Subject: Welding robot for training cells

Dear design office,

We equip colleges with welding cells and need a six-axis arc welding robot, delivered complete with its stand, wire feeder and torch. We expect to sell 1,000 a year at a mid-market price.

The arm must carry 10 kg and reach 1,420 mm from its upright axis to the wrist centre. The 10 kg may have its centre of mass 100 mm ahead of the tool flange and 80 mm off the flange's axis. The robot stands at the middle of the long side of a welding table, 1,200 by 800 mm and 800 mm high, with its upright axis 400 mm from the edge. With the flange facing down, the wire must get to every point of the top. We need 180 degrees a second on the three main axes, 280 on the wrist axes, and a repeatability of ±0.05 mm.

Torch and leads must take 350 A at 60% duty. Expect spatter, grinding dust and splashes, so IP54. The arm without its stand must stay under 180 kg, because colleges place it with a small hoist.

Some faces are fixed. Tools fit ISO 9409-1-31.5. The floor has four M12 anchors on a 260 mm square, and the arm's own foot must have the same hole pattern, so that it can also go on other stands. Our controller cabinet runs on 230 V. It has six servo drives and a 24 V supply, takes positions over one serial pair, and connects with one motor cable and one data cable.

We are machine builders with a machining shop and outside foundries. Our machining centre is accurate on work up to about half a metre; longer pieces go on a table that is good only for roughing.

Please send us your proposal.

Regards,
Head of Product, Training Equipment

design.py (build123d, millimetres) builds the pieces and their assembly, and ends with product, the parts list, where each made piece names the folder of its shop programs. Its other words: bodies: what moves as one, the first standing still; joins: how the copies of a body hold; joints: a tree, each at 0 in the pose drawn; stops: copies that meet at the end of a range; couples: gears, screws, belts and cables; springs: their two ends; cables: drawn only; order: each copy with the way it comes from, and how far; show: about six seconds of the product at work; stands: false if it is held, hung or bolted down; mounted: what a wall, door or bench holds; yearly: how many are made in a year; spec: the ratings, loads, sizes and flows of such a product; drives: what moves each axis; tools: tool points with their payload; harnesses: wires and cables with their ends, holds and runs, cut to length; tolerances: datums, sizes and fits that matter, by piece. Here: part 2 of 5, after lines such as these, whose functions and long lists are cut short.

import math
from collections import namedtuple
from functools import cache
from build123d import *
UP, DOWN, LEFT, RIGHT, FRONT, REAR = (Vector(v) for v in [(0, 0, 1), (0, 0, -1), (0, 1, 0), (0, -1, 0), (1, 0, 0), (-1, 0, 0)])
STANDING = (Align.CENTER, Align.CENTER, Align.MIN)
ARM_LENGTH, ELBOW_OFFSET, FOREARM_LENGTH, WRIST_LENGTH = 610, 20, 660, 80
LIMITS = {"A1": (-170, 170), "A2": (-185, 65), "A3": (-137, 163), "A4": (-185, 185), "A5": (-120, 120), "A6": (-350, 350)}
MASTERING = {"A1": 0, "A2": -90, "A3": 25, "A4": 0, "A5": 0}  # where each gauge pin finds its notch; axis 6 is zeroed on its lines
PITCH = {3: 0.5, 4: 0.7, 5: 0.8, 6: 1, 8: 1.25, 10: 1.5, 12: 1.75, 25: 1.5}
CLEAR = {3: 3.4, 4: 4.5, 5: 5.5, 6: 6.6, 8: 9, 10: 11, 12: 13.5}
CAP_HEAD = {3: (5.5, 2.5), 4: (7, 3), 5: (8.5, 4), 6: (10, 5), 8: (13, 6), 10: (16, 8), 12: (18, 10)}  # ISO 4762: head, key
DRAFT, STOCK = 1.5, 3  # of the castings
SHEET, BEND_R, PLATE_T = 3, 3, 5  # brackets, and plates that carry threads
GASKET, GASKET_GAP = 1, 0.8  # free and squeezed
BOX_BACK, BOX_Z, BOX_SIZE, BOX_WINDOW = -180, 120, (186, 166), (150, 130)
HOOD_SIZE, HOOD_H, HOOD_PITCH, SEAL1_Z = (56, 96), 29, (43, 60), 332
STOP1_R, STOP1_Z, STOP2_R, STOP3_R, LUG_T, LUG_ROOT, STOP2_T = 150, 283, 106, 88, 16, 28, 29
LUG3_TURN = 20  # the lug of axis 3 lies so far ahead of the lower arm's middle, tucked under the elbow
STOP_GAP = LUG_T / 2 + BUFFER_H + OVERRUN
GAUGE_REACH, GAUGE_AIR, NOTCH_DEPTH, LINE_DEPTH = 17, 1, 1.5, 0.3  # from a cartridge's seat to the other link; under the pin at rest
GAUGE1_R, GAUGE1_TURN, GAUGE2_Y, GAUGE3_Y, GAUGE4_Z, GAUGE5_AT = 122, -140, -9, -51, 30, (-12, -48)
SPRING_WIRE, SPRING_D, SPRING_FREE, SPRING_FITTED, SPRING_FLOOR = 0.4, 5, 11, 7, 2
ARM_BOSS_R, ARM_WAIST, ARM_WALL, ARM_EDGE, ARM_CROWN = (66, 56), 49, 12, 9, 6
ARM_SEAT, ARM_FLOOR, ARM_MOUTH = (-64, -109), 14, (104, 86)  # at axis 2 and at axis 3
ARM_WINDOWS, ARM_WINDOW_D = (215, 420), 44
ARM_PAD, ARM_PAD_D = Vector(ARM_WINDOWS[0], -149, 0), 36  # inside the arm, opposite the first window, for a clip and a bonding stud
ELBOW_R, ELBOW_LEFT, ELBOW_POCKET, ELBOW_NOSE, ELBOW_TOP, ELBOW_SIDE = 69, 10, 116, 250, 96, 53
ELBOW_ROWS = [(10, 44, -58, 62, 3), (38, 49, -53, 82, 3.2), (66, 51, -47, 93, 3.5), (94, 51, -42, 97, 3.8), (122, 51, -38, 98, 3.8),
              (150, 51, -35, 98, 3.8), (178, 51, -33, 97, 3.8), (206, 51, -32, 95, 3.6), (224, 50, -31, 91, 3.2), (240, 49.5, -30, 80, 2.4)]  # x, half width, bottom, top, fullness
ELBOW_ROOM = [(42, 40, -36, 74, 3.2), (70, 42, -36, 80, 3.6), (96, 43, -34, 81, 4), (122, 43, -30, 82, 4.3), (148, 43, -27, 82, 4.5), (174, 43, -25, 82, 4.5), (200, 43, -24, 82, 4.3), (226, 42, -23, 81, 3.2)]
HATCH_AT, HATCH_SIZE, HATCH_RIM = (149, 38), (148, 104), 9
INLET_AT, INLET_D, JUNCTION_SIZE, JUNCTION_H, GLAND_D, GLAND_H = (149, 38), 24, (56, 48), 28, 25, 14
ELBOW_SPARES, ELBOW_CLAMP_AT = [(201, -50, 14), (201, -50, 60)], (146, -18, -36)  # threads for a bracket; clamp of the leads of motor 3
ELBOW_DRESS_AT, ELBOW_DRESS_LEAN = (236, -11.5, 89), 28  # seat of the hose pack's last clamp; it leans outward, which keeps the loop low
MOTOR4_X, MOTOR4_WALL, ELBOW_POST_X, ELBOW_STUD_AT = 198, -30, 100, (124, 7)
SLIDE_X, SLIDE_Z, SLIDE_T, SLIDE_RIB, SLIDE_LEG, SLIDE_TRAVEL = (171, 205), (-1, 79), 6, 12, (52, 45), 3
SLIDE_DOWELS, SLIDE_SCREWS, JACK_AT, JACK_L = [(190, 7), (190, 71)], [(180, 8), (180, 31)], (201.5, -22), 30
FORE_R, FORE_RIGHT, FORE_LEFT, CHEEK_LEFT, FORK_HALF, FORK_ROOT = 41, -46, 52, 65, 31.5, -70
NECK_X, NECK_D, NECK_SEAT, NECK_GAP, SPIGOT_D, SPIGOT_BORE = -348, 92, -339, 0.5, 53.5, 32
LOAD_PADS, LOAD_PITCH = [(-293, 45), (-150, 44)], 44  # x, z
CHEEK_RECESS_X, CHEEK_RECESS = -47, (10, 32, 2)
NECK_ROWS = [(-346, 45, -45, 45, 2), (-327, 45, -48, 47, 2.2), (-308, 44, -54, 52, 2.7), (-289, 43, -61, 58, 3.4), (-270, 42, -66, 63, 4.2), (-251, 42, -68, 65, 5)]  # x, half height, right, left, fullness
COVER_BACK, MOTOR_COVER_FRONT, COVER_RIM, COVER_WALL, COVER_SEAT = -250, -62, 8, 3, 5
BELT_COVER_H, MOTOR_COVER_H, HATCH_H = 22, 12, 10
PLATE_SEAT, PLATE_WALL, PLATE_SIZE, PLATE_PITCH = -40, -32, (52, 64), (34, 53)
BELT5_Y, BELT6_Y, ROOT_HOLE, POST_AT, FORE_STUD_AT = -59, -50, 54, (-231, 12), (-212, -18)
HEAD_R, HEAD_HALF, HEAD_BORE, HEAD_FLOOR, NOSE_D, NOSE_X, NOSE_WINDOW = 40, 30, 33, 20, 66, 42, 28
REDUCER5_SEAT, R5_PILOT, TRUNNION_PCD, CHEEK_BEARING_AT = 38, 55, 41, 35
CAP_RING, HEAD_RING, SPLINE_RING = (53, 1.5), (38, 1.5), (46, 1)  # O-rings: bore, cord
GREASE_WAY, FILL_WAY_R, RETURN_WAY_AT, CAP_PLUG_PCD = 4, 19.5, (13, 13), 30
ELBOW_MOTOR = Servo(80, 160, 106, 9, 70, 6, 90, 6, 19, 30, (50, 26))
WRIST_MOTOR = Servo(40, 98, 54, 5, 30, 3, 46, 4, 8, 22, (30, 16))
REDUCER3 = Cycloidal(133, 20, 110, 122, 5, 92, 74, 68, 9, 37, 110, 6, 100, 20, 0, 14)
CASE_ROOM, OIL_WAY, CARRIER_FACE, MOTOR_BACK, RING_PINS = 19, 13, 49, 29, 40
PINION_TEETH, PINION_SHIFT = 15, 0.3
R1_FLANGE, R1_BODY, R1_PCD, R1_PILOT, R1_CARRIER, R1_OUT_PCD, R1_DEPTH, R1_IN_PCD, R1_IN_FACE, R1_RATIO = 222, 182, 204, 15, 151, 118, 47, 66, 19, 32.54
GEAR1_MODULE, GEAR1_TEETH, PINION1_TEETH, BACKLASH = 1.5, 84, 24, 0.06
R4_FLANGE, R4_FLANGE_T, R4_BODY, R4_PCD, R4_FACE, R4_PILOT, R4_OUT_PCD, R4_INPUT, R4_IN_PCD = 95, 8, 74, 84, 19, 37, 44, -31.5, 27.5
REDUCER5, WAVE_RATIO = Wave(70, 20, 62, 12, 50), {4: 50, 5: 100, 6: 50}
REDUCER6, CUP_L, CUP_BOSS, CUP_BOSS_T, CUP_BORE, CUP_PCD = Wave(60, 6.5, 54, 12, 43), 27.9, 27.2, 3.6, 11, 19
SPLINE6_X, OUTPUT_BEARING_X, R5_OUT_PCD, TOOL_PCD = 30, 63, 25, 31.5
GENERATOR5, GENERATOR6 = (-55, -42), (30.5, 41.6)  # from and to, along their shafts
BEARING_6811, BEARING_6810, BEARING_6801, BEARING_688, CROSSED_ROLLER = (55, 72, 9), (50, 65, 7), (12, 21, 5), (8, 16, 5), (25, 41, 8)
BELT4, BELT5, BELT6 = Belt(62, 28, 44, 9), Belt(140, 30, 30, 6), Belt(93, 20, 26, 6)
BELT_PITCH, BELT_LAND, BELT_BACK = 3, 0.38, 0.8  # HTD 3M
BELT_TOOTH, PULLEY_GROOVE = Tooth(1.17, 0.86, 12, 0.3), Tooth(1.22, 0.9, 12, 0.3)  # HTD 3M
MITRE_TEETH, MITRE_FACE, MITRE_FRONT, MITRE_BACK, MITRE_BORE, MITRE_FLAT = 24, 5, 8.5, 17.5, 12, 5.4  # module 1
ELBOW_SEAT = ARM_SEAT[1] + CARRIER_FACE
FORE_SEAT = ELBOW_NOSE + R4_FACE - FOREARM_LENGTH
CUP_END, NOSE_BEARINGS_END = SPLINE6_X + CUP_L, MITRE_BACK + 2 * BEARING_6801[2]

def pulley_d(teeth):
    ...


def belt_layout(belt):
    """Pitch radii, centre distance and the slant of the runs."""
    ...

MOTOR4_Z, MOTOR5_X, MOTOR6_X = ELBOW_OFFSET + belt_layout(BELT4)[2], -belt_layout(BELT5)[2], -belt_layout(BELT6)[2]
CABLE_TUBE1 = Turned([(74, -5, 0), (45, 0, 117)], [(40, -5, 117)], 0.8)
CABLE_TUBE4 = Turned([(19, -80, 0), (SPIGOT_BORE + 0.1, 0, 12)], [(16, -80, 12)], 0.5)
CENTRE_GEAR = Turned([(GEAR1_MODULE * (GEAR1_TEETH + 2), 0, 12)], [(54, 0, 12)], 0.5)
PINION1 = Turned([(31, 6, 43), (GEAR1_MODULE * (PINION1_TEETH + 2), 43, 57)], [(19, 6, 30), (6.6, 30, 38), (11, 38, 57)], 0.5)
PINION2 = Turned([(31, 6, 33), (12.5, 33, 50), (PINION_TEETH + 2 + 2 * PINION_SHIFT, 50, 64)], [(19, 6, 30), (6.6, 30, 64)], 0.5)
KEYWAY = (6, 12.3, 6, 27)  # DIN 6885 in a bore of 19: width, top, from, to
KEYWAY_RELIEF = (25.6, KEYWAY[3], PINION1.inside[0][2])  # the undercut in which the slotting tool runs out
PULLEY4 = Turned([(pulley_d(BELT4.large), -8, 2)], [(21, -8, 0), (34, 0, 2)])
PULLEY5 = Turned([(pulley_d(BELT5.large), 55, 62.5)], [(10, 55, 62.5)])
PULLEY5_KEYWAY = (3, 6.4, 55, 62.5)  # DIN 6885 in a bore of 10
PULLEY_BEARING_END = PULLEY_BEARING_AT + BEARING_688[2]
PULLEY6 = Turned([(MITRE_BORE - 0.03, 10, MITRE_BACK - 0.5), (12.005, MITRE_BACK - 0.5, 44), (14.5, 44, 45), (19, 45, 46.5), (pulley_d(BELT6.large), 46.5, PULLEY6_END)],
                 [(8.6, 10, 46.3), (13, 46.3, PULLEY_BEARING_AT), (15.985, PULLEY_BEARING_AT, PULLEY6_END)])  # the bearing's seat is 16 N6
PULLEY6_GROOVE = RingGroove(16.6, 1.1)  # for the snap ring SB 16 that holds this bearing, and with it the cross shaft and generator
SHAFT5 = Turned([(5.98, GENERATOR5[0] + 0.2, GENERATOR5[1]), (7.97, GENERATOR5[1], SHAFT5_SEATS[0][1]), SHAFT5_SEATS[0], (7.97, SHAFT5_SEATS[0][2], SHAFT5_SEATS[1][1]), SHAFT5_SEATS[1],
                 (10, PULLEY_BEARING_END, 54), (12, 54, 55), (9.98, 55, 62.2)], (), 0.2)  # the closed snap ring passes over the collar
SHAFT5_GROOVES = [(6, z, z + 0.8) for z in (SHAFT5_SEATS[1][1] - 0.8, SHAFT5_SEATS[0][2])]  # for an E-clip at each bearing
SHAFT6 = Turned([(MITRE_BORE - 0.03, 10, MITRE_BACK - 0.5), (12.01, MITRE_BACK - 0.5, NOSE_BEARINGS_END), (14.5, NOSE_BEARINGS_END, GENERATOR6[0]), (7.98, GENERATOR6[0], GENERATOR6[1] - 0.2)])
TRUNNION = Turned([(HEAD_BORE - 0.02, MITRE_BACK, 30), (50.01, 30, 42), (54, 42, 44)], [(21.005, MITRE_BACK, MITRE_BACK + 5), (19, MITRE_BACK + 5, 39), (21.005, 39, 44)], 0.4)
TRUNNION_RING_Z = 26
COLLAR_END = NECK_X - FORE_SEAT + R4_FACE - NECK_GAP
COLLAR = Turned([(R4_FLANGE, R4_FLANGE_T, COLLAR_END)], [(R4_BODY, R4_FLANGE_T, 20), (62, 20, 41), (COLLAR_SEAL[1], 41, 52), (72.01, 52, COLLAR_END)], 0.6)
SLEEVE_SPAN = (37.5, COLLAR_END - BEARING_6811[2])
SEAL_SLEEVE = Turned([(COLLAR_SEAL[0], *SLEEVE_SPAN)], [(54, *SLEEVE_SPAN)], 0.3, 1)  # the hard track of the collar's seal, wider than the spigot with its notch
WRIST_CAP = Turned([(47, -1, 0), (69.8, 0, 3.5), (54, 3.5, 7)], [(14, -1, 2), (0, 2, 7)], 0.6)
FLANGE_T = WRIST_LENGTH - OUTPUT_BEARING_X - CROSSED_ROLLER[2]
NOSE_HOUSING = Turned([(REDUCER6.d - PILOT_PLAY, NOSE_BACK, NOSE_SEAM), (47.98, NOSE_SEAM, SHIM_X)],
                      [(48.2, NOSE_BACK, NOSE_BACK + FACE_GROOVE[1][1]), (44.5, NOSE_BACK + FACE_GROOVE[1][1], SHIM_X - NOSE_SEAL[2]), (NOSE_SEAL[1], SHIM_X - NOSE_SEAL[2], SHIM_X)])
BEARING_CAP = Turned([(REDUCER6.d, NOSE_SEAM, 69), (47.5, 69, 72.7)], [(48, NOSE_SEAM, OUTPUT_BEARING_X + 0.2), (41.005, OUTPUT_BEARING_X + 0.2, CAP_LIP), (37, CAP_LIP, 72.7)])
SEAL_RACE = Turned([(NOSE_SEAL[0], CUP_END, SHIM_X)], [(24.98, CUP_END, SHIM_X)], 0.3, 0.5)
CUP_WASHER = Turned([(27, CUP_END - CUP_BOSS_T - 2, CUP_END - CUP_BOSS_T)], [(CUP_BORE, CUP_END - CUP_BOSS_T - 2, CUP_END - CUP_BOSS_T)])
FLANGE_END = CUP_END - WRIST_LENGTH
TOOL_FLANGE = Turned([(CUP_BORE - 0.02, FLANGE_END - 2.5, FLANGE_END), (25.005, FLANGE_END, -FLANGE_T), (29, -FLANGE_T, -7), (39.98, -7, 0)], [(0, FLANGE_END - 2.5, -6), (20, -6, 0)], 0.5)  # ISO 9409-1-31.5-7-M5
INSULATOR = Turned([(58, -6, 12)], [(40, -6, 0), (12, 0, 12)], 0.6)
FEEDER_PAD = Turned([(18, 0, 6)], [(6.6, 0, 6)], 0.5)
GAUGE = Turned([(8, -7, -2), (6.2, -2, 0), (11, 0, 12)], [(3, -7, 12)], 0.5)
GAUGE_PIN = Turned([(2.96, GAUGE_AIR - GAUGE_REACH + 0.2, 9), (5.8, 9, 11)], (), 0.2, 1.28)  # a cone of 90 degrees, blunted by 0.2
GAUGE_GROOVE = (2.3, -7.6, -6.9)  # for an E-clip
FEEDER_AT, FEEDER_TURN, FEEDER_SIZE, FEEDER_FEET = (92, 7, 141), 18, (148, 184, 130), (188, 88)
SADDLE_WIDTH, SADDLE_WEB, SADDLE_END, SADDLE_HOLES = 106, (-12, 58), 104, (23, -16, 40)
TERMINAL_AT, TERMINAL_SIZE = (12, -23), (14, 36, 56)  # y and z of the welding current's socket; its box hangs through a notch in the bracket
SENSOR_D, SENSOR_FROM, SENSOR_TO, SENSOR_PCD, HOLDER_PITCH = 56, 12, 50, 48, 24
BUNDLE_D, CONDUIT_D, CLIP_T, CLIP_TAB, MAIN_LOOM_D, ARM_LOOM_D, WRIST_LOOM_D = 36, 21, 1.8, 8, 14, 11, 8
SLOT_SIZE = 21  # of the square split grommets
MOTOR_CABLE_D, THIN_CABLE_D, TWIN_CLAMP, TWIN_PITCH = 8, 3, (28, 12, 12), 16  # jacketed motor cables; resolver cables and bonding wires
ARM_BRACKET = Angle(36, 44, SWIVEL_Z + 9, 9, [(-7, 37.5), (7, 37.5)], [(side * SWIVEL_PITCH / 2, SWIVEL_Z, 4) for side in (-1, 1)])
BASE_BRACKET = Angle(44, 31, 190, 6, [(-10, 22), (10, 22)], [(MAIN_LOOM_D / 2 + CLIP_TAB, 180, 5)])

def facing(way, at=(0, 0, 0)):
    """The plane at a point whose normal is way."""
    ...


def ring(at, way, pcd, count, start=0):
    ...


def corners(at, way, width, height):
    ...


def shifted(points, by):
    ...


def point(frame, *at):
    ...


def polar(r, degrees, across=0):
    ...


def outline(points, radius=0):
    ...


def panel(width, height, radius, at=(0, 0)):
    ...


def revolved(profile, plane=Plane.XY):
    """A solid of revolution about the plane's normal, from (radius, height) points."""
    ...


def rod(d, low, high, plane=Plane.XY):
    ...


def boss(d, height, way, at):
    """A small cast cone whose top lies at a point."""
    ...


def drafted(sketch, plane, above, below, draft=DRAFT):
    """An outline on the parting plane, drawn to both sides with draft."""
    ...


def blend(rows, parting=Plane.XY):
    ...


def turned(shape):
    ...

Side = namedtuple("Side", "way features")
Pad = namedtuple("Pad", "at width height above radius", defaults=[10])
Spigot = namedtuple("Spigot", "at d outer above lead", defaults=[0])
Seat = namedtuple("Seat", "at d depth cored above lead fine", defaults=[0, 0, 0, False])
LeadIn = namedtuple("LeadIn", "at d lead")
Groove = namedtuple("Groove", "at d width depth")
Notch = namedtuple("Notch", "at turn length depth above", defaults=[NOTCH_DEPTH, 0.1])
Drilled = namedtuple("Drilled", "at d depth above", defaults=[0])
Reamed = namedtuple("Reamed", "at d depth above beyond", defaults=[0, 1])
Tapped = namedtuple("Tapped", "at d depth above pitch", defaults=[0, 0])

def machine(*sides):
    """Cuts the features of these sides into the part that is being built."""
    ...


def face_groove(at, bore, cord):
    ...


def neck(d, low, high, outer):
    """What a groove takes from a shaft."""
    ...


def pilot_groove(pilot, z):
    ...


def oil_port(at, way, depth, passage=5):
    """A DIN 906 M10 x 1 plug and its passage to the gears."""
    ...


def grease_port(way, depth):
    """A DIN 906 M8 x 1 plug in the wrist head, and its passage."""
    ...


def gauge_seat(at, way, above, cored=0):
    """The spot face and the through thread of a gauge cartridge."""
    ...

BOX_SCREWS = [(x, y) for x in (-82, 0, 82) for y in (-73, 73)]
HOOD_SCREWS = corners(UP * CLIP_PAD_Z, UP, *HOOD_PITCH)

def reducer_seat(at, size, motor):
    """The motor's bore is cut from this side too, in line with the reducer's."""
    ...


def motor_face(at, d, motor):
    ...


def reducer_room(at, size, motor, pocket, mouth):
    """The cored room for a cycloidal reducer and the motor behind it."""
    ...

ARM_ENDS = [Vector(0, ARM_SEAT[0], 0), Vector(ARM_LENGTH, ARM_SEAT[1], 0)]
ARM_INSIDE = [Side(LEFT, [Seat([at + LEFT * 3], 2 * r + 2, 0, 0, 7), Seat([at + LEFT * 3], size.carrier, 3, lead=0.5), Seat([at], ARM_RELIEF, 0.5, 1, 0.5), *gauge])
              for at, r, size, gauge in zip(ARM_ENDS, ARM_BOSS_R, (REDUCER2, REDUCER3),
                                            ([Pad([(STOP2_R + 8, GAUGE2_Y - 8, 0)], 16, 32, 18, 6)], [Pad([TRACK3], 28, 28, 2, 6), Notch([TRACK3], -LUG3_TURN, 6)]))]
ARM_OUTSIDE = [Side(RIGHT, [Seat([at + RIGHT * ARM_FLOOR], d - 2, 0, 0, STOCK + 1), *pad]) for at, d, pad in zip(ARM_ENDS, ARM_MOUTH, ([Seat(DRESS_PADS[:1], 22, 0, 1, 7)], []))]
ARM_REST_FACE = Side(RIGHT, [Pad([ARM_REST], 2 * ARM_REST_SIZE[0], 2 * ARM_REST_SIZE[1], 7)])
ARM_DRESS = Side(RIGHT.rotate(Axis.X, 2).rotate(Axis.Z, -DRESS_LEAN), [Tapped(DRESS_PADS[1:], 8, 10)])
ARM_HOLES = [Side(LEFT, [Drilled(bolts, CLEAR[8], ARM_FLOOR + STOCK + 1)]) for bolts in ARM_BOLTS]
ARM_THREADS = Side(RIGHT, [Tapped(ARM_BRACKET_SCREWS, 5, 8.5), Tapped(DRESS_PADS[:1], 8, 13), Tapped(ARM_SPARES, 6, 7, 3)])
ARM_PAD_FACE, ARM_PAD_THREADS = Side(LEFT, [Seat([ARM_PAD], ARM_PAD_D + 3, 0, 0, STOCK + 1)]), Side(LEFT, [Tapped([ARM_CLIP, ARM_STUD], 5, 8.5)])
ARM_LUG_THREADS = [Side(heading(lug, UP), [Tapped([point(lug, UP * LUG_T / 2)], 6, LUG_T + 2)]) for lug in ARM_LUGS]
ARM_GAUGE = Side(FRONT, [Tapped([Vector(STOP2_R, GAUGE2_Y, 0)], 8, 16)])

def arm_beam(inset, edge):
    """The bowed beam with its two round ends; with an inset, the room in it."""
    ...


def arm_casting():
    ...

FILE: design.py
@cache
def arm_room():
    with BuildPart() as room:
        add(arm_beam(ARM_WALL, 5))
        for at, r, d in zip(ARM_ENDS, ARM_BOSS_R, ARM_MOUTH):
            add(rod(2 * r - 12, 0, ARM_FLOOR + STOCK, facing(RIGHT, at)), mode=Mode.SUBTRACT)
            add(rod(d, ARM_FLOOR + STOCK, 100, facing(RIGHT, at)))
        for x in ARM_WINDOWS:
            add(rod(ARM_WINDOW_D, 60, 135, facing(RIGHT, (x, 0, 0))))
        add(boss(ARM_PAD_D, 16, LEFT, ARM_PAD + LEFT * STOCK), mode=Mode.SUBTRACT)
    return room.part


def make_lower_arm():
    with BuildPart() as arm:
        add(arm_casting())
        add(arm_room(), mode=Mode.SUBTRACT)
        machine(*ARM_INSIDE, *ARM_OUTSIDE, *ARM_HOLES, ARM_THREADS, ARM_DRESS, ARM_REST_FACE, ARM_PAD_FACE, ARM_PAD_THREADS, *ARM_LUG_THREADS, ARM_GAUGE)
    return arm.part


# ================================================================ elbow housing
ELBOW = Vector(0, ELBOW_SEAT, 0)
NOSE = Vector(ELBOW_NOSE, 0, ELBOW_OFFSET)
FEEDER = Pos(FEEDER_AT) * Rot(0, 0, FEEDER_TURN)
SADDLE_SCREWS = corners((*SADDLE_HOLES[:2], ELBOW_TOP - FEEDER_AT[2]), UP, SADDLE_HOLES[2], SADDLE_HOLES[2])
HATCH = facing(LEFT, (HATCH_AT[0], ELBOW_SIDE, HATCH_AT[1]))
HATCH_SCREWS = corners((0, 0, 0), UP, HATCH_SIZE[0] - 14, HATCH_SIZE[1] - 14)
INLET = Vector(INLET_AT[0], -ELBOW_SIDE, INLET_AT[1])
JUNCTION_SCREWS = corners((0, 0, 0), UP, JUNCTION_SIZE[0] - 14, JUNCTION_SIZE[1] - 14)
ELBOW_POST = Vector(ELBOW_POST_X, MOTOR4_WALL, ELBOW_OFFSET - WRIST_LOOM_D / 2 - CLIP_TAB)
EAR_TURN = 180 + LUG3_TURN + MASTERING["A3"]
ELBOW_STUD, JACK = Vector(ELBOW_STUD_AT[0], MOTOR4_WALL, ELBOW_STUD_AT[1]), Vector(*JACK_AT, SLIDE_Z[0] - JACK_L)
MOTOR4_DOWELS, MOTOR4_BRACKET_SCREWS = ([Vector(x, MOTOR4_WALL, z) for x, z in spots] for spots in (SLIDE_DOWELS, SLIDE_SCREWS))
ELBOW_RIGHT = Side(RIGHT, [
    Seat([ELBOW], REDUCER3.flange + 10, 0, REDUCER3.hold - 4, STOCK + 1), *reducer_seat(ELBOW, REDUCER3, ELBOW_MOTOR)[1:],
    Pad([INLET], JUNCTION_SIZE[0] + 8, JUNCTION_SIZE[1] + 8, STOCK + 1), Seat([INLET], INLET_D, 18, lead=1.5), Tapped([facing(RIGHT, INLET).from_local_coords(p) for p in JUNCTION_SCREWS], 3, 7),
])
ELBOW_LEFT_SIDE = Side(LEFT, [
    Pad([HATCH.origin], HATCH_SIZE[0] + 14, HATCH_SIZE[1] + 14, STOCK + 1), Tapped([HATCH.from_local_coords(p) for p in HATCH_SCREWS], 4, 8),
    *motor_face(ELBOW + LEFT * MOTOR_BACK, ELBOW_POCKET - 7, ELBOW_MOTOR),
    Pad([(MOTOR4_X - 12, MOTOR4_WALL, HATCH_AT[1])], 52, 85, STOCK + 1), Seat([ELBOW_POST, ELBOW_STUD], 20, 0, 0, STOCK + 1),
])
ELBOW_INSIDE = Side(LEFT, [Tapped([ELBOW_POST, ELBOW_STUD], 5, 9.5), Tapped(MOTOR4_BRACKET_SCREWS, 5, 11), Reamed(MOTOR4_DOWELS, 5, 8, beyond=0)])
ELBOW_OUTSIDE = Side(RIGHT, [Tapped(ELBOW_SPARES, 6, 10, 2)])
ELBOW_BELLY = Side(DOWN, [Pad([ELBOW_CLAMP_AT], TWIN_CLAMP[0] + 14, 44, STOCK + 1), Tapped([ELBOW_CLAMP_AT], 5, 14), Tapped([JACK], 5, 13)])
ELBOW_FRONT = Side(FRONT, [Seat([NOSE], 112, 0, 66, 8), Seat([NOSE], R4_BODY, 27, 66, lead=0.8), Tapped(ring(NOSE, FRONT, R4_PCD, 12, 15), 3, 9)])
ELBOW_ROOF = Side(UP, [Pad([(135, 0, ELBOW_TOP)], 150, 110, 9), Tapped([point(FEEDER, p) for p in SADDLE_SCREWS], 6, 8.5)])
ELBOW_DRESS = Side(UP.rotate(Axis.X, ELBOW_DRESS_LEAN), [Tapped([ELBOW_DRESS_AT], 8, 10)])
ELBOW_OIL = [oil_port(ELBOW + LEFT * OIL_WAY + way * (ELBOW_R - 1), way, 32) for way in (REAR, DOWN)]
ELBOW_GAUGE = gauge_seat(Plane.XZ.offset(-GAUGE3_Y).from_local_coords(polar(STOP3_R, EAR_TURN)), LEFT, 2)


@cache
def elbow_casting():
    with BuildPart() as elbow:
        with BuildSketch() as barrel:
            Polygon((0, ELBOW_SEAT - STOCK), (ELBOW_R - 2, ELBOW_SEAT - STOCK), (ELBOW_R, 0), (ELBOW_R - 0.5, ELBOW_LEFT), (0, ELBOW_LEFT), align=None)
            fillet(barrel.vertices().group_by(Axis.Y)[-1].sort_by(Axis.X)[-1], 3)
        revolve(axis=Axis.Y)
        add(blend(ELBOW_ROWS, Plane.XZ))
        extrude(facing(LEFT, (20, ELBOW_LEFT, -50)) * panel(40, 40, 3), 45, taper=-10, mode=Mode.SUBTRACT)  # blunts the horn under motor 3
        add(rod(R4_FLANGE, -16, STOCK, facing(FRONT, NOSE)))
        add(drafted(panel(HATCH_SIZE[0] + 3, HATCH_SIZE[1] + 3, 13, HATCH_AT), Plane.XZ, 0, ELBOW_SIDE + STOCK))
        add(drafted(panel(JUNCTION_SIZE[0] + 5, JUNCTION_SIZE[1] + 5, 12, INLET_AT), Plane.XZ.offset(30), ELBOW_SIDE + STOCK - 30, 0, 4))  # pad of the junction box
        add(drafted(panel(84, 30, 6, (124, ELBOW_TOP - 11)), Plane.XZ, 38, 38, 2))  # pad of the feeder
        add(drafted(panel(TWIN_CLAMP[0] + 6, 10, 2, (ELBOW_CLAMP_AT[0], ELBOW_CLAMP_AT[2] + 3)), Plane.XZ, TWIN_CLAMP[1] / 2 + 2 - ELBOW_CLAMP_AT[1], 0))  # pad of the cable clamp
        roof = split(drafted(panel(20, 44, 3, (ELBOW_DRESS_AT[0], ELBOW_DRESS_AT[2] - 10)), Plane.XZ, 11 - ELBOW_DRESS_AT[1], 0), facing(ELBOW_DRESS.way, ELBOW_DRESS_AT), Keep.BOTTOM, Mode.PRIVATE)
        add(roof + roof.mirror(Plane.XZ))  # gabled pad of the hose clamp
        ends = [(LIMITS["A3"][1] + LUG3_TURN - 180, STOP_GAP), (LIMITS["A3"][0] + LUG3_TURN + 180, -STOP_GAP)]
        add(drafted(outline([polar(STOP3_R + r, *ends[k]) for r, k in [(-11, 0), (13, 0), (13, 1), (-11, 1)]], 4), Plane.XZ.offset(36), 55, 0))  # stop of axis 3
        ear = outline([polar(r, EAR_TURN, across) for r, across in [(52, -14), (STOP3_R + 9, -9), (STOP3_R + 9, 9), (52, 14)]], 7)
        add(drafted(ear, Plane.XZ.offset(-GAUGE3_Y - 1.5), 12, 0))  # carries the gauge of axis 3
    return elbow.part


@cache
def elbow_rooms():
    with BuildPart() as room:
        add(blend(ELBOW_ROOM, Plane.XZ))
        add(rod(2 * ELBOW_R - 2, -60, 60, Plane((0, 0, 0), REAR, LEFT)), mode=Mode.SUBTRACT)
        extrude(Plane.XZ.offset(-MOTOR4_WALL - STOCK) * panel(80, 140, 5, (MOTOR4_X + 8, 30)), 30, mode=Mode.SUBTRACT)  # seat of motor 4
        add([boss(12, 20, LEFT, at + LEFT * STOCK) for at in (ELBOW_POST, ELBOW_STUD)], mode=Mode.SUBTRACT)
        extrude(HATCH.offset(12) * panel(HATCH_SIZE[0] - 2 * HATCH_RIM, HATCH_SIZE[1] - 2 * HATCH_RIM, 11), MOTOR4_WALL + STOCK + 0.5 - ELBOW_SIDE - 12)
        add(rod(R4_BODY - 6, -30, 12, facing(FRONT, NOSE)))
    return room.part, reducer_room(ELBOW, REDUCER3, ELBOW_MOTOR, ELBOW_POCKET, 135)


def make_elbow_housing():
    with BuildPart() as elbow:
        add(elbow_casting())
        add(elbow_rooms(), mode=Mode.SUBTRACT)
        machine(ELBOW_RIGHT, ELBOW_LEFT_SIDE, ELBOW_INSIDE, ELBOW_OUTSIDE, ELBOW_BELLY, ELBOW_FRONT, ELBOW_ROOF, ELBOW_DRESS, *ELBOW_OIL, ELBOW_GAUGE)
    return elbow.part


# ================================================================ forearm
FORE_BOLTS = ring((NECK_SEAT, 0, 0), FRONT, R4_OUT_PCD, 8, 22.5)
SCREW_LINE = FORE_R - 5
BELT_COVER_SCREWS = [(SCREW_LINE, 0), *((x, s * SCREW_LINE) for x in (-225, -135, -45) for s in (1, -1))]
MOTOR_COVER_SCREWS = [(x, s * SCREW_LINE) for x in (-225, -156, -87) for s in (1, -1)]
WRIST_MOTORS = [Vector(x, PLATE_SEAT, 0) for x in (MOTOR5_X, MOTOR6_X)]
PLATE_SCREWS = [corners(at, RIGHT, *PLATE_PITCH) for at in WRIST_MOTORS]
FORE_STUD = Vector(FORE_STUD_AT[0], PLATE_WALL - 2, FORE_STUD_AT[1])
SLEEVE_FROM, SLEEVE_TO = (FORE_SEAT - R4_FACE + z for z in SLEEVE_SPAN)
FOREARM_RIGHT = Side(RIGHT, [
    Pad([(COVER_BACK + 149.5, FORE_RIGHT, 0)], 300, 110, 6),
    Pad([(-135, PLATE_SEAT, 0)], 122, 65, 6, 4),
    Pad(shifted(WRIST_MOTORS, LEFT * 9), 45, 42, 9, 3), Pad(shifted(WRIST_MOTORS, LEFT * 9), 22, 62, 9, 3),
    Seat([(0, FORE_RIGHT, 0)], 61, 16, 46), Seat([(0, FORE_RIGHT, 0)], 65, -FORE_RIGHT - CHEEK_BEARING_AT + 0.2, 61, lead=0.5),
    Seat([(0, FORK_HALF - 1, 0)], R5_PILOT, 9, 46, fine=True),  # the pilot bore of reducer 5, in line with the bearing's
    Tapped([(x, FORE_RIGHT, z) for x, z in BELT_COVER_SCREWS], 3, 7), Tapped(PLATE_SCREWS[0] + PLATE_SCREWS[1], 4, 10),
    Tapped([(x, FORE_RIGHT, z) for x, z in (POST_AT, FORE_STUD_AT)], 5, 17),
])
FOREARM_LEFT = Side(LEFT, [
    Pad([(-8, CHEEK_LEFT, 0)], 120, 100, 6),
    Pad([((COVER_BACK + MOTOR_COVER_FRONT) / 2, FORE_LEFT, 0)], MOTOR_COVER_FRONT - COVER_BACK + 1, 110, 14),
    Seat([(0, CHEEK_LEFT, 0)], REDUCER5.d + 0.4, CHEEK_LEFT - REDUCER5_SEAT, 46), LeadIn([(0, CHEEK_LEFT, 0)], REDUCER5.d + 0.4, 0.5), LeadIn([(0, REDUCER5_SEAT, 0)], R5_PILOT, 0.5),
    Tapped([(x, FORE_LEFT, z) for x, z in MOTOR_COVER_SCREWS], 3, 7), Seat([FORE_STUD], 20, 0, 0, 3),
    Pad([(CHEEK_RECESS_X, CHEEK_LEFT - CHEEK_RECESS[2], 0)], *CHEEK_RECESS, 4),
    Notch([(FORE_SEAT - R4_FACE + GAUGE4_Z, SPIGOT_D / 2, 0)], 0, 6, above=STOCK + 0.5),
])
CHEEK_GROOVE = Side(RIGHT, [Seat([(0, -CHEEK_BEARING_AT - 8.8, 0)], 66.4, 1.6, 65)])  # for the snap ring; the bearing floats 0.2 each way
FOREARM_RING = Side(LEFT, [Tapped(ring((0, REDUCER5_SEAT, 0), LEFT, REDUCER5.pcd, REDUCER5.count), 3, 8)])
FOREARM_REAR = Side(REAR, [
    Seat([(FORE_SEAT - 2.5, 0, 0)], 76, 0, 24, 6), Spigot([(FORE_SEAT, 0, 0)], R4_PILOT - 0.02, 80, 2.5, 0.4),
    Spigot([(SLEEVE_FROM, 0, 0)], SPIGOT_D, 80, SLEEVE_FROM - FORE_SEAT, 1),
    Spigot([(SLEEVE_TO + 0.3, 0, 0)], SEAL_SLEEVE.inside[0][0] + 0.05, 80, SLEEVE_TO + 0.3 - SLEEVE_FROM),  # for the seal's sleeve
    Spigot([(NECK_X - NECK_GAP, 0, 0)], 55.01, 104, BEARING_6811[2]), Spigot([(NECK_X, 0, 0)], 59, 104, NECK_GAP),  # for the bearing that shares the tilting moment with reducer 4
    Seat([(FORE_SEAT - 2.5, 0, 0)], SPIGOT_BORE - 1, NECK_SEAT - FORE_SEAT + 6, 24),
    Seat([(FORE_SEAT - 2.5, 0, 0)], SPIGOT_BORE, 12.5, 24, lead=0.5),
])
FOREARM_HOLES = Side(REAR, [Drilled(shifted(FORE_BOLTS, FRONT * (FORE_SEAT - NECK_SEAT)), CLEAR[5], NECK_SEAT - FORE_SEAT + 1)])
NECK_SPOT = Side(FRONT, [Seat([(NECK_SEAT, 0, 0)], R4_OUT_PCD + 10.6, 0, SPIGOT_BORE - 1, STOCK)])  # under the washers, cut backward through the bore
FOREARM_LOAD = Side(UP, [Tapped([(x, side * LOAD_PITCH / 2, z) for x, z in LOAD_PADS for side in (1, -1)], 5, 7)])  # for hose brackets
FOREARM_GAUGE = gauge_seat((GAUGE5_AT[0], HEAD_HALF + GAUGE_REACH, GAUGE5_AT[1]), LEFT, 2)


def side_outline(back, front, inset=0):
    """The forearm seen from the side, from back to front; at front 0 it ends round the wrist axis."""
    r = FORE_R - inset
    with BuildSketch() as side:
        with Locations((back + inset, 0)):
            Rectangle(front - back - inset * (2 if front else 1), 2 * r, align=(Align.MIN, Align.CENTER))
        fillet(side.vertices() if front else side.vertices().group_by(Axis.X)[0], max(14 - inset, 4))
        if not front:
            Circle(r)
    return side.sketch


@cache
def forearm_casting():
    with BuildPart() as cheek:
        extrude(Plane.XZ.offset(-FORK_HALF - 6) * side_outline(MOTOR_COVER_FRONT, 0, 0.3), FORK_HALF + 3.5 - CHEEK_LEFT)
        fillet(cheek.edges().group_by(Axis.Y)[-1], 8)
        add(drafted(panel(120, 60, 9, (MOTOR_COVER_FRONT + 61, CHEEK_LEFT - 27.8)), Plane.XY, 45, 45, 1), mode=Mode.INTERSECT)
    with BuildPart() as forearm:
        extrude(Plane.XZ * side_outline(COVER_BACK - 30, 0), 70, both=True)
        plan = outline([(COVER_BACK - 4, FORE_RIGHT - 4), (60, FORE_RIGHT - 4), (60, FORE_LEFT + 4), (COVER_BACK - 4, FORE_LEFT + 4)])
        add(drafted(plan, Plane.XY, 45, 45, 2), mode=Mode.INTERSECT)
        add(cheek.part)
        add(blend(NECK_ROWS) & drafted(panel(120, 160, 4, (COVER_BACK - 61.3, 0)), Plane.XY, 50, 50))
        add(revolved([(0, FORE_SEAT - 5), (SPIGOT_D / 2 + STOCK, FORE_SEAT - 5), (SPIGOT_D / 2 + STOCK, NECK_X - 8), (NECK_D / 2, NECK_X - 2), (NECK_D / 2, -336), (40, -330), (0, -330)], facing(FRONT)))
        add(drafted(panel(20, 15, 3, (GAUGE5_AT[0], HEAD_HALF + 11.5)), Plane.XY.offset(-30), 0, 27, 2))  # gauge lug of axis 5
        add([drafted(panel(16, LOAD_PITCH + 16, 4, (x, 0)), Plane.XY.offset(30), z - 30, 0, 4) for x, z in LOAD_PADS])  # pads for hose brackets
        add([boss(10, 8, UP, (NECK_X + 10, 0, NECK_D / 2 + 3)), boss(10, 8, LEFT, (NECK_X + 18, NECK_D / 2 + 4, 0)), boss(6, 6, FRONT, (FORE_R + 2, FORK_HALF + 9, 0))])
        with BuildPart(mode=Mode.SUBTRACT):  # the fork, its root scooped above and below
            for z, root, half in ((-50, -124, 33), (-30, FORK_ROOT - 1, 32.4), (0, FORK_ROOT, FORK_HALF), (30, FORK_ROOT - 1, 32.4), (50, -124, 33)):
                with BuildSketch(Plane.XY.offset(z)):
                    with Locations((root, 0)):
                        RectangleRounded(220, 2 * half, 26 if abs(z) > 30 else 2, align=(Align.MIN, Align.CENTER))
            loft(ruled=True)
    return forearm.part


@cache
def forearm_room():
    with BuildPart() as room:
        bay = [(COVER_BACK + COVER_RIM, -32), (-108, -32), (-80, -24), (-80, 24), (-93, 32), (COVER_BACK + COVER_RIM, 32)]
        extrude(Plane.XZ.offset(-PLATE_WALL) * outline(bay, 6), PLATE_WALL - 75)
        add(revolved([(0, FORE_SEAT - 15), (13, FORE_SEAT - 15), (13, NECK_SEAT + 2), (28, NECK_SEAT + 2), (32, NECK_SEAT + 6), (37, -320), (37, -275), (30, -256), (30, -230), (0, -230)], facing(FRONT)))
        add(rod(ROOT_HOLE, -100, FORK_ROOT + 12, facing(FRONT)))
    return room.part


def make_forearm():
    with BuildPart() as forearm:
        add(forearm_casting())
        add(forearm_room(), mode=Mode.SUBTRACT)
        machine(FOREARM_RIGHT, CHEEK_GROOVE, FOREARM_LEFT, FOREARM_RING, FOREARM_REAR, FOREARM_HOLES, NECK_SPOT, FOREARM_LOAD, FOREARM_GAUGE)
    return forearm.part


# ================================================================ wrist head
HEAD_BOLTS = ring((0, HEAD_FLOOR, 0), RIGHT, R5_OUT_PCD, 8)
TRACK5 = Vector(GAUGE5_AT[0], HEAD_HALF, GAUGE5_AT[1])
SPLINE_SEAT = Vector(SPLINE6_X, 0, 0)
HEAD_RIGHT = Side(RIGHT, [
    Seat([(0, -HEAD_HALF, 0)], 2 * HEAD_R + 20, 0, 24, 7), Seat([(0, -HEAD_HALF, 0)], HEAD_BORE, HEAD_HALF + HEAD_FLOOR, lead=1), Seat([(0, HEAD_FLOOR, 0)], 16.005, 13, lead=0.3),
    Tapped(ring((0, -HEAD_HALF, 0), RIGHT, TRUNNION_PCD, 6, 30), 3, 8),
])
HEAD_LEFT = Side(LEFT, [
    Seat([(0, HEAD_HALF, 0)], 2 * HEAD_R + 20, 0, 0, 7), LeadIn([(0, HEAD_HALF, 0)], 16, 0.5), face_groove((0, HEAD_HALF, 0), *HEAD_RING),
    Drilled(shifted(HEAD_BOLTS, LEFT * (HEAD_HALF - HEAD_FLOOR)), CLEAR[4], 11),
    Pad([TRACK5], 24, 28, 4, 6), Notch([TRACK5], math.degrees(math.atan2(-TRACK5.Z, TRACK5.X)), 6),
])
HEAD_FRONT = Side(FRONT, [
    Seat([(NOSE_X, 0, 0)], NOSE_D + 8, 0, 48, 7),
    Pad([SPLINE_SEAT + way * (HEAD_HALF + 2) for way in (LEFT, RIGHT)], 24, NOSE_WINDOW, NOSE_X - SPLINE6_X, 6),  # where the bore meets the flanks
    Seat([(NOSE_X, 0, 0)], REDUCER6.d, NOSE_X - SPLINE6_X, 10, lead=0.5),
    Seat([SPLINE_SEAT], 21.005, SPLINE6_X - MITRE_BACK, lead=0.3), Seat([(MITRE_BACK, 0, 0)], 19, 6),
    Groove([SPLINE_SEAT], 36, 8, 1.5), face_groove(SPLINE_SEAT, *SPLINE_RING),  # room behind the cup and its generator; the seal
    Tapped(ring(SPLINE_SEAT, FRONT, REDUCER6.pcd, REDUCER6.count, 15), 3, 7),
])
HEAD_WAYS = Side(FRONT, [Drilled([SPLINE_SEAT + DOWN * FILL_WAY_R], GREASE_WAY, SPLINE6_X), Drilled([(SPLINE6_X, *RETURN_WAY_AT)], GREASE_WAY, 24)])
HEAD_UNDERCUTS = Side(FRONT, [Seat([(NOSE_BEARINGS_END + 1.1, 0, 0)], 22, 1.1, 21), Seat([(MITRE_BACK - 2.5, 0, 0)], 27, 6, 19)])  # for the snap ring, and round the mitre gear
HEAD_PORTS = [grease_port(DOWN, HEAD_R - FILL_WAY_R), grease_port(REAR, HEAD_R - HEAD_BORE / 2 + 1)]  # grease goes in at the first, through reducer 6 and the mitre gears, and out at the second

@cache
def head_casting():
    with BuildPart() as head:
        add(rod(2 * HEAD_R, -HEAD_R, HEAD_R, Plane((0, 0, 0), REAR, LEFT)))
        add(rod(NOSE_D, 0, NOSE_X + 2.5, facing(FRONT)))
        fillet([e for e in head.edges() if e.geom_type not in (GeomType.CIRCLE, GeomType.LINE)], 3)
        add(drafted(panel(120, 2 * HEAD_HALF + 7, 2), Plane.XY, 45, 45), mode=Mode.INTERSECT)
        add(drafted(panel(15, 11, 2, (TRACK5.X, HEAD_HALF - 3.2)), Plane.XY.offset(-30), 0, 25, 2))  # tab with the notch of axis 5
    return head.part


def make_wrist_head():
    with BuildPart() as head:
        add(head_casting())
        machine(HEAD_FRONT, HEAD_RIGHT, HEAD_LEFT, HEAD_UNDERCUTS, HEAD_WAYS, *HEAD_PORTS)
    return head.part


# ================================================================ covers and gaskets
Cover = namedtuple("Cover", "shape height edge screws thread slots gland", defaults=[(), 0])  # slots: where a square grommet lies in the wall; gland: the thread in the top
BELT_COVER = Cover(lambda inset: side_outline(COVER_BACK, 0, inset), BELT_COVER_H, 11, BELT_COVER_SCREWS, 3)
MOTOR_COVER = Cover(lambda inset: side_outline(COVER_BACK, MOTOR_COVER_FRONT, inset), MOTOR_COVER_H, 7, MOTOR_COVER_SCREWS, 3)
ELBOW_COVER = Cover(lambda inset: panel(HATCH_SIZE[0] - 2 * inset, HATCH_SIZE[1] - 2 * inset, max(11 - inset, 4)), HATCH_H, 5, [(p.X, p.Y) for p in HATCH_SCREWS], 4)
HOOD = Cover(lambda inset: panel(HOOD_SIZE[0] - 2 * inset, HOOD_SIZE[1] - 2 * inset, max(11 - inset, 4)), HOOD_H, 5, [(p.X, p.Y) for p in HOOD_SCREWS], 4,
             [way * HOOD_SIZE[1] / 2 for way in (LEFT, RIGHT)])
JUNCTION_BOX = Cover(lambda inset: panel(JUNCTION_SIZE[0] - 2 * inset, JUNCTION_SIZE[1] - 2 * inset, max(11 - inset, 4)), JUNCTION_H, 5, [(p.X, p.Y) for p in JUNCTION_SCREWS], 3,
                     [RIGHT * JUNCTION_SIZE[1] / 2], GLAND_D)
COVER_DRAFT, COVER_STOCK, GLAND_BOSS = 3, 1.5, 7
GLAND_THREAD = Side(DOWN, [Tapped([UP * (JUNCTION_H - GLAND_BOSS)], GLAND_D, GLAND_BOSS + 3, pitch=PITCH[GLAND_D])])


def cover_holes(cover):
    return Side(DOWN, [Drilled(cover.screws, CLEAR[cover.thread], COVER_SEAT + 0.5)])


def in_wall(at):
    """The plane of a cover's wall at a slot: y up, z outward."""
    return Plane(at, UP.cross(at), at)


def cover_forms(cover):
    """The outside of a cover and the hollow in it, both from the stock on its joint face."""
    forms = []
    for inset in (0, COVER_WALL):
        with BuildPart() as form:
            extrude(Plane.XY.offset(-COVER_STOCK) * cover.shape(inset), cover.height + COVER_STOCK - inset, taper=COVER_DRAFT)
            fillet(form.edges().group_by(Axis.Z)[-1], cover.edge - inset)
            if inset:
                with Locations(*[(x, y, -COVER_STOCK - 1) for x, y in cover.screws]):
                    Cone(cover.thread + 3.5, cover.thread + 3.5 + cover.height / 16, cover.height + 2, align=STANDING, mode=Mode.SUBTRACT)
                for at in cover.slots:
                    slot = outline([(side * (SLOT_SIZE / 2 + flare), z) for side, flare, z in [(1, 0.6, -2), (1, 0, SLOT_SIZE), (-1, 0, SLOT_SIZE), (-1, 0.6, -2)]])
                    add(Solid.extrude((in_wall(at) * slot).face(), -at.normalized() * COVER_RIM) & forms[0])
                if cover.gland:
                    add(boss(cover.gland + 7, GLAND_BOSS, DOWN, UP * (cover.height - GLAND_BOSS)), mode=Mode.SUBTRACT)
                    add(Solid.make_cone(cover.gland / 2 - 2.5, cover.gland / 2 - 3, GLAND_BOSS + 1, Plane.XY.offset(cover.height - GLAND_BOSS - 1)))
            for at in cover.screws * (not inset):  # a scallop for each screw's head
                out = cover.shape(0).wire().closest_points(Vector(at))[0] - at
                with BuildSketch(Plane((*at, COVER_SEAT), out, UP)):
                    SlotCenterPoint((6, 0), (12, 0), 2 * cover.thread + 2)
                extrude(amount=cover.height, taper=-COVER_DRAFT, mode=Mode.SUBTRACT)
        forms.append(form.part)
    return forms


def covering(cover):
    outside, hollow = cover_forms(cover)
    with BuildPart() as lid:
        add(outside)
        add(hollow, mode=Mode.SUBTRACT)
        split(bisect_by=Plane.XY)
        machine(cover_holes(cover))
    return lid.part


def make_belt_cover():
    return covering(BELT_COVER)


def make_motor_cover():
    return covering(MOTOR_COVER)


def make_elbow_cover():
    return covering(ELBOW_COVER)


def make_cable_hood():
    return covering(HOOD)


def make_junction_box():
    return drilled(covering(JUNCTION_BOX), GLAND_THREAD)


def gasket(outer, inner, screws, thread):
    with BuildPart() as sheet:
        with BuildSketch():
            add(outer)
            add(inner, mode=Mode.SUBTRACT)
            with Locations(*screws):
                Circle(thread + 1.9)
                Circle(CLEAR[thread] / 2, mode=Mode.SUBTRACT)
        extrude(amount=GASKET)
    return sheet.part


def cover_gasket(cover):
    return gasket(cover.shape(0), cover.shape(COVER_RIM), cover.screws, cover.thread)


def make_belt_cover_gasket():
    return cover_gasket(BELT_COVER)


def make_motor_cover_gasket():
    return cover_gasket(MOTOR_COVER)


def make_elbow_cover_gasket():
    return cover_gasket(ELBOW_COVER)


def make_cable_hood_gasket():
    return cover_gasket(HOOD)


def make_junction_box_gasket():
    return cover_gasket(JUNCTION_BOX)


def make_connector_gasket():
    return gasket(panel(*BOX_SIZE, 6), panel(*BOX_WINDOW, 10), BOX_SCREWS, 5)


# ================================================================ gears, pulleys and shafts
def gear_outline(module, teeth, shift=0):
    """Involute teeth of 20 degrees, the first on +x."""
    pitch, pressure = module * teeth / 2, math.radians(20)
    base, tip, root = pitch * math.cos(pressure), pitch + module * (1 + shift), pitch - module * (1.25 - shift)
    thick = (math.pi * module / 2 + 2 * shift * module * math.tan(pressure) - BACKLASH) / (2 * pitch) + math.tan(pressure) - pressure

    def half(r):
        roll = math.acos(min(base / r, 1))
        return math.degrees(thick - math.tan(roll) + roll)

    flank = [max(base, root), (max(base, root) + tip) / 2, tip]
    edges = []
    for k in range(teeth):
        at, following = 360 * k / teeth, 360 * (k + 1) / teeth
        for side in (-1, 1):
            edges.append(Edge.make_three_point_arc(*[polar(r, at + side * half(r)) for r in flank]))
            if root < base:
                edges.append(Edge.make_line(polar(root, at + side * half(root)), polar(base, at + side * half(base))))
        edges.append(Edge.make_line(polar(tip, at - half(tip)), polar(tip, at + half(tip))))
        edges.append(Edge.make_line(polar(root, at + half(root)), polar(root, following - half(root))))
    return Face(Wire(edges))


def toothed(blank, module, teeth, shift=0):
    """A turned blank with teeth on its last step."""
    d, low, high = blank.outside[-1]
    gaps = Face(Wire.make_circle(d / 2 + 1), [gear_outline(module, teeth, shift).outer_wire()])
    with BuildPart() as gear:
        add(turned(blank))
        extrude(Pos(0, 0, low) * gaps, high - low, dir=UP, mode=Mode.SUBTRACT)
    return gear.part


def keyway(width, top, low, high):
    return Solid.make_box(top, width, high - low, Plane((0, -width / 2, low)))


def flat(at, low, high):
    return Solid.make_box(5, 12, high - low, Plane((at, -6, low)))


def keyed_pinion(blank, module, teeth, shift=0):
    with BuildPart() as pinion:
        add(toothed(blank, module, teeth, shift))
        add([rod(*KEYWAY_RELIEF), keyway(*KEYWAY)], mode=Mode.SUBTRACT)
    return pinion.part


def make_short_pinion():
    return keyed_pinion(PINION1, GEAR1_MODULE, PINION1_TEETH)


def make_long_pinion():
    return keyed_pinion(PINION2, 1, PINION_TEETH, PINION_SHIFT)


def counterbored(at, thread, sunk, through):
    return [Seat(at, CAP_HEAD[thread][0] + (0.5 if thread < 4 else 1), sunk), Drilled(at, CLEAR[thread], through + 1)]


def drilled(shape, *sides):
    with BuildPart() as part:
        add(shape)
        machine(*sides)
    return part.part


CENTRE_GEAR_HOLES = Side(UP, counterbored(ring((0, 0, 12), UP, R1_IN_PCD, 6), 4, 4.5, 12))
CABLE_TUBE1_HOLES = Side(DOWN, [Drilled(ring((0, 0, -5), UP, 60, 3), CLEAR[5], 6)])
PULLEY4_HOLES = Side(DOWN, [Drilled(ring((0, 0, -8), UP, R4_IN_PCD, 6), 3.2, 9)])
TRUNNION_HOLES = Side(UP, counterbored(ring((0, 0, 44), UP, TRUNNION_PCD, 6, 30), 3, 4.5, 14))
COLLAR_HOLES = Side(UP, [Seat(ring((0, 0, COLLAR_END), UP, R4_PCD, 12, 15), 6, 33)])
COLLAR_GAUGE = gauge_seat((SPIGOT_D / 2 + GAUGE_REACH, 0, GAUGE4_Z), FRONT, 4)
COLLAR_BACK = Side(DOWN, [Drilled(ring((0, 0, R4_FLANGE_T), UP, R4_PCD, 12, 15), CLEAR[3], 21)])
CAP_PLUGS = ring((0, 0, WRIST_CAP.outside[-1][2]), UP, CAP_PLUG_PCD, 2, 90)  # fill and drain of reducer 5
WRIST_CAP_HOLES = Side(UP, [Drilled(ring((0, 0, 3.5), UP, REDUCER5.pcd, REDUCER5.count), CLEAR[3], 4.5), Tapped(CAP_PLUGS, 8, 10, pitch=1)])
WRIST_CAP_GROOVE = Side(DOWN, [face_groove((0, 0, 0), *CAP_RING)])
NOSE_HOUSING_HOLES, BEARING_CAP_HOLES = (Side(UP, [Drilled(ring((0, 0, high), UP, REDUCER6.pcd, REDUCER6.count, 15), CLEAR[3], high - low + 0.5)])
                                         for _, low, high in (NOSE_HOUSING.outside[0], BEARING_CAP.outside[0]))
TOOL_HOLES = ring((0, 0, 0), UP, TOOL_PCD, 8)
CUP_SCREWS, CUP_DOWELS = ring((0, 0, 0), UP, CUP_PCD, 6), ring((0, 0, 0), UP, CUP_PCD, 2, 90)
CUP_WASHER_HOLES = Side(DOWN, [Drilled(shifted(CUP_SCREWS, UP * CUP_WASHER.outside[0][1]), CLEAR[3], 3)])
TOOL_FLANGE_HOLES = Side(UP, [Tapped(TOOL_HOLES[1:], 5, FLANGE_T + 0.5), Reamed(TOOL_HOLES[:1], 5, FLANGE_T + 0.5)])
TOOL_FLANGE_BACK = Side(DOWN, [Tapped(shifted(CUP_SCREWS, UP * FLANGE_END), 3, 8), Reamed(shifted(CUP_DOWELS, UP * FLANGE_END), 3, 4.6)])
SENSOR_DOWELS = ring((0, 0, SENSOR_FROM), UP, SENSOR_PCD, 2, 90)
INSULATOR_HOLES = Side(UP, [*counterbored(shifted(TOOL_HOLES[1::2], UP * SENSOR_FROM), 5, 7, 12), Reamed(shifted(TOOL_HOLES[:1], UP * SENSOR_FROM), 5, 13),
                            Tapped(ring((0, 0, SENSOR_FROM), UP, SENSOR_PCD, 4, 22.5), 4, 11), Reamed(SENSOR_DOWELS, 4, 5)])
FLANGE_LINE, INSULATOR_LINE, NOSE_LINE = (Side(FRONT, [Notch([(d / 2, 0, low + 3.5)], 90, 9, LINE_DEPTH)])  # in line with each other at the zero of axis 6
                                          for d, low, _ in (TOOL_FLANGE.outside[-1], INSULATOR.outside[0], BEARING_CAP.outside[0]))
GAUGE_FLATS = (9, 6)  # across, from
GAUGE_BORE = Side(UP, [Seat([UP * GAUGE.outside[-1][2]], 6, GAUGE.outside[-1][2] - SPRING_FLOOR)])


def make_centre_gear():
    return drilled(toothed(CENTRE_GEAR, GEAR1_MODULE, GEAR1_TEETH), CENTRE_GEAR_HOLES)


def make_base_cable_tube():
    return drilled(turned(CABLE_TUBE1), CABLE_TUBE1_HOLES)


def make_forearm_cable_tube():
    return turned(CABLE_TUBE4)


def groove_turns(belt):
    """Where the first groove of the small and of the large pulley lies, from the line of centres."""
    r1, r2, span, slant = belt_layout(belt)
    return (math.degrees(math.pi / 2 - slant + BELT_PITCH / 2 / r1) % (360 / belt.small),
            math.degrees(math.pi / 2 - slant - (BELT_PITCH / 2 - span * math.cos(slant)) / r2) % (360 / belt.large))


def groove_centre(teeth):
    return pulley_d(teeth) / 2 - PULLEY_GROOVE.height + PULLEY_GROOVE.radius


def grooves(teeth, z=0):
    return ring((0, 0, z), UP, 2 * groove_centre(teeth), teeth)


def tooth_form(tooth):
    """A round crown about the origin, with flanks that open toward +x."""
    foot, head = polar(tooth.radius, 90 + tooth.flank), polar(tooth.radius, 90 + tooth.flank, -1)
    with BuildSketch() as form:
        with BuildLine():
            ThreePointArc(foot, (-tooth.radius, 0), (foot[0], -foot[1]))
            Polyline((foot[0], -foot[1]), (head[0], -head[1]), head, foot)
        make_face()
    return form.sketch


@cache
def pulley_outline(teeth):
    rim = pulley_d(teeth) / 2
    with BuildSketch() as wheel:
        Circle(rim)
        with PolarLocations(groove_centre(teeth), teeth):
            add(tooth_form(PULLEY_GROOVE), mode=Mode.SUBTRACT)
        fillet([v for v in wheel.vertices() if Vector(v).length > rim - 0.01], PULLEY_GROOVE.fillet)
    return wheel.face().outer_wire()


def grooved(shape, teeth, low, high):
    d = pulley_d(teeth)
    with BuildPart() as pulley:
        add([shape, neck(d - 2, low, high, d)])
        extrude(Pos(0, 0, low) * Face(Wire.make_circle(d / 2 + 1.5), [pulley_outline(teeth)]), high - low, dir=UP, mode=Mode.SUBTRACT)
    return pulley.part


def make_roll_pulley():
    return drilled(grooved(turned(PULLEY4), BELT4.large, *PULLEY4.outside[0][1:]), PULLEY4_HOLES)


def make_bend_pulley():
    with BuildPart() as pulley:
        add(grooved(turned(PULLEY5), BELT5.large, *PULLEY5.outside[0][1:]))
        add(keyway(*PULLEY5_KEYWAY), mode=Mode.SUBTRACT)
    return pulley.part


PULLEY6_FLATS, SHAFT5_FLATS = [(MITRE_FLAT, MITRE_BACK - 10, MITRE_BACK - 2)], [(2.5, GENERATOR5[0], GENERATOR5[1] - 1)]
SHAFT6_FLATS = [*PULLEY6_FLATS, (3.2, GENERATOR6[0] + 2, GENERATOR6[1])]
SHAFT5_KEY = (3, 6, 58.6, 3.2)  # DIN 6885: width, length, middle, floor


def make_pulley_shaft():
    with BuildPart() as shaft:
        add(grooved(turned(PULLEY6), BELT6.large, *PULLEY6.outside[-1][1:]))
        add([flat(*PULLEY6_FLATS[0]), rod(PULLEY6_GROOVE.d, PULLEY_BEARING_END, PULLEY_BEARING_END + PULLEY6_GROOVE.depth)], mode=Mode.SUBTRACT)
    return shaft.part


def make_key():
    width, length, middle, floor = SHAFT5_KEY
    with BuildPart() as key:
        with BuildSketch(Plane((floor, 0, middle), UP, FRONT)):
            SlotOverall(length, width)
        extrude(amount=width)
    return key.part


def make_cross_shaft():
    with BuildPart() as shaft:
        add(turned(SHAFT5))
        add([flat(*SHAFT5_FLATS[0]), make_key(), *(neck(*groove, 8) for groove in SHAFT5_GROOVES)], mode=Mode.SUBTRACT)
        machine(*SHAFT5_ENDS)
    return shaft.part


SHAFT5_ENDS = [Side(way, [Tapped([(0, 0, z)], 3, 8)]) for way, z in ((UP, SHAFT5.outside[-1][2]), (DOWN, SHAFT5.outside[0][1]))]
SHAFT6_END = Side(UP, [Tapped([UP * SHAFT6.outside[-1][2]], 3, 8)])


def make_bevel_shaft():
    with BuildPart() as shaft:
        add(turned(SHAFT6))
        add([flat(*f) for f in SHAFT6_FLATS], mode=Mode.SUBTRACT)
        machine(SHAFT6_END)
    return shaft.part


def make_trunnion():
    with BuildPart() as trunnion:
        add(turned(TRUNNION))
        add(pilot_groove(HEAD_BORE, TRUNNION_RING_Z), mode=Mode.SUBTRACT)
        machine(TRUNNION_HOLES)
    return trunnion.part


def make_collar():
    return drilled(turned(COLLAR), COLLAR_HOLES, COLLAR_BACK, COLLAR_GAUGE)


def make_seal_sleeve():
    return turned(SEAL_SLEEVE)


def make_wrist_cap():
    return drilled(turned(WRIST_CAP), WRIST_CAP_HOLES, WRIST_CAP_GROOVE)


def make_nose_housing():
    return drilled(turned(NOSE_HOUSING), NOSE_HOUSING_HOLES)


def make_bearing_cap():
    return drilled(turned(BEARING_CAP), BEARING_CAP_HOLES, NOSE_LINE)


def make_seal_race():
    return turned(SEAL_RACE)


def make_cup_washer():
    return drilled(turned(CUP_WASHER), CUP_WASHER_HOLES)


def make_tool_flange():
    return drilled(turned(TOOL_FLANGE), TOOL_FLANGE_HOLES, TOOL_FLANGE_BACK, FLANGE_LINE)


def make_insulating_flange():
    return drilled(turned(INSULATOR), INSULATOR_HOLES, INSULATOR_LINE)


def make_feeder_pad():
    return turned(FEEDER_PAD)


def make_gauge_cartridge():
    with BuildPart() as gauge:
        add(turned(GAUGE))
        add([Rot(0, 0, turn) * flat(GAUGE_FLATS[0] / 2, GAUGE_FLATS[1], 12) for turn in (0, 180)], mode=Mode.SUBTRACT)
        machine(GAUGE_BORE)
    return gauge.part


def make_gauge_pin():
    with BuildPart() as pin:
        add(turned(GAUGE_PIN))
        add(neck(*GAUGE_GROOVE, 3), mode=Mode.SUBTRACT)
    return pin.part


def make_gauge_spring():
    with BuildPart() as spring:
        with BuildSketch():
            Circle(SPRING_D / 2)
            Circle(SPRING_D / 2 - SPRING_WIRE, mode=Mode.SUBTRACT)
        extrude(amount=SPRING_FITTED)
    return spring.part


# ================================================================ sheet metal
def folded(path, width):
    """A strip bent along the (y, z) corners of its middle line."""
    with BuildPart() as strip:
        with BuildLine(mode=Mode.PRIVATE) as middle:
            FilletPolyline(*path, radius=BEND_R + SHEET / 2)
        spine = Plane.YZ * middle.wire()
        with BuildSketch(Plane(spine @ 0, FRONT, spine % 0)):
            Rectangle(width, SHEET)
        sweep(path=spine)
    return strip.part


def bracket(size):
    with BuildPart() as angle:
        add(folded([(size.foot, SHEET / 2), (SHEET / 2, SHEET / 2), (SHEET / 2, size.leg)], size.width))
        fillet([*angle.edges().filter_by(Axis.Z).group_by(Axis.Y)[-1], *angle.edges().filter_by(Axis.Y).group_by(Axis.Z)[-1]], size.corner)
        with BuildSketch():
            with Locations(*size.feet):
                Circle(CLEAR[5] / 2)
        extrude(amount=SHEET, mode=Mode.SUBTRACT)
        for x, z, d in size.bolts:
            add(rod(CLEAR[d], 0, SHEET, facing(LEFT, (x, 0, z))), mode=Mode.SUBTRACT)
    return angle.part


def make_arm_bracket():
    return bracket(ARM_BRACKET)


def make_base_bracket():
    return bracket(BASE_BRACKET)


SADDLE_LOW, SADDLE_HIGH = ELBOW_TOP - FEEDER_AT[2], -FEEDER_PAD.outside[0][2]
SADDLE_PATH = [(-SADDLE_END, SADDLE_HIGH - SHEET / 2), (SADDLE_WEB[0], SADDLE_HIGH - SHEET / 2), (SADDLE_WEB[0], SADDLE_LOW + SHEET / 2),
               (SADDLE_WEB[1], SADDLE_LOW + SHEET / 2), (SADDLE_WEB[1], SADDLE_HIGH - SHEET / 2), (SADDLE_END, SADDLE_HIGH - SHEET / 2)]
FEEDER_BOLTS = corners((0, 0, 0), UP, *FEEDER_FEET)


def saddle_notch():
    width = TERMINAL_SIZE[1] + 4
    return panel(width, width, 2, (FEEDER_SIZE[0] / 2 - 2 + width / 2, TERMINAL_AT[0]))


def make_feeder_bracket():
    with BuildPart() as saddle:
        add(Rot(0, 0, -90) * folded(SADDLE_PATH, SADDLE_WIDTH))
        ends = saddle.edges().filter_by(Axis.Z).group_by(Axis.X)
        fillet([*ends[0], *ends[-1]], 6)
        extrude(saddle_notch(), SADDLE_HIGH - SHEET, mode=Mode.SUBTRACT)
        with Locations(*SADDLE_SCREWS, *shifted(FEEDER_BOLTS, UP * (SADDLE_HIGH - SHEET))):
            Cylinder(CLEAR[6] / 2, SHEET, align=STANDING, mode=Mode.SUBTRACT)
    return saddle.part


WRIST_MOTOR_SCREWS = ring((0, 0, 0), UP, WRIST_MOTOR.pcd, 2, 135)
MOTOR_PLATE_THREADS = Side(DOWN, [Tapped(WRIST_MOTOR_SCREWS, 4, PLATE_T + 2)])
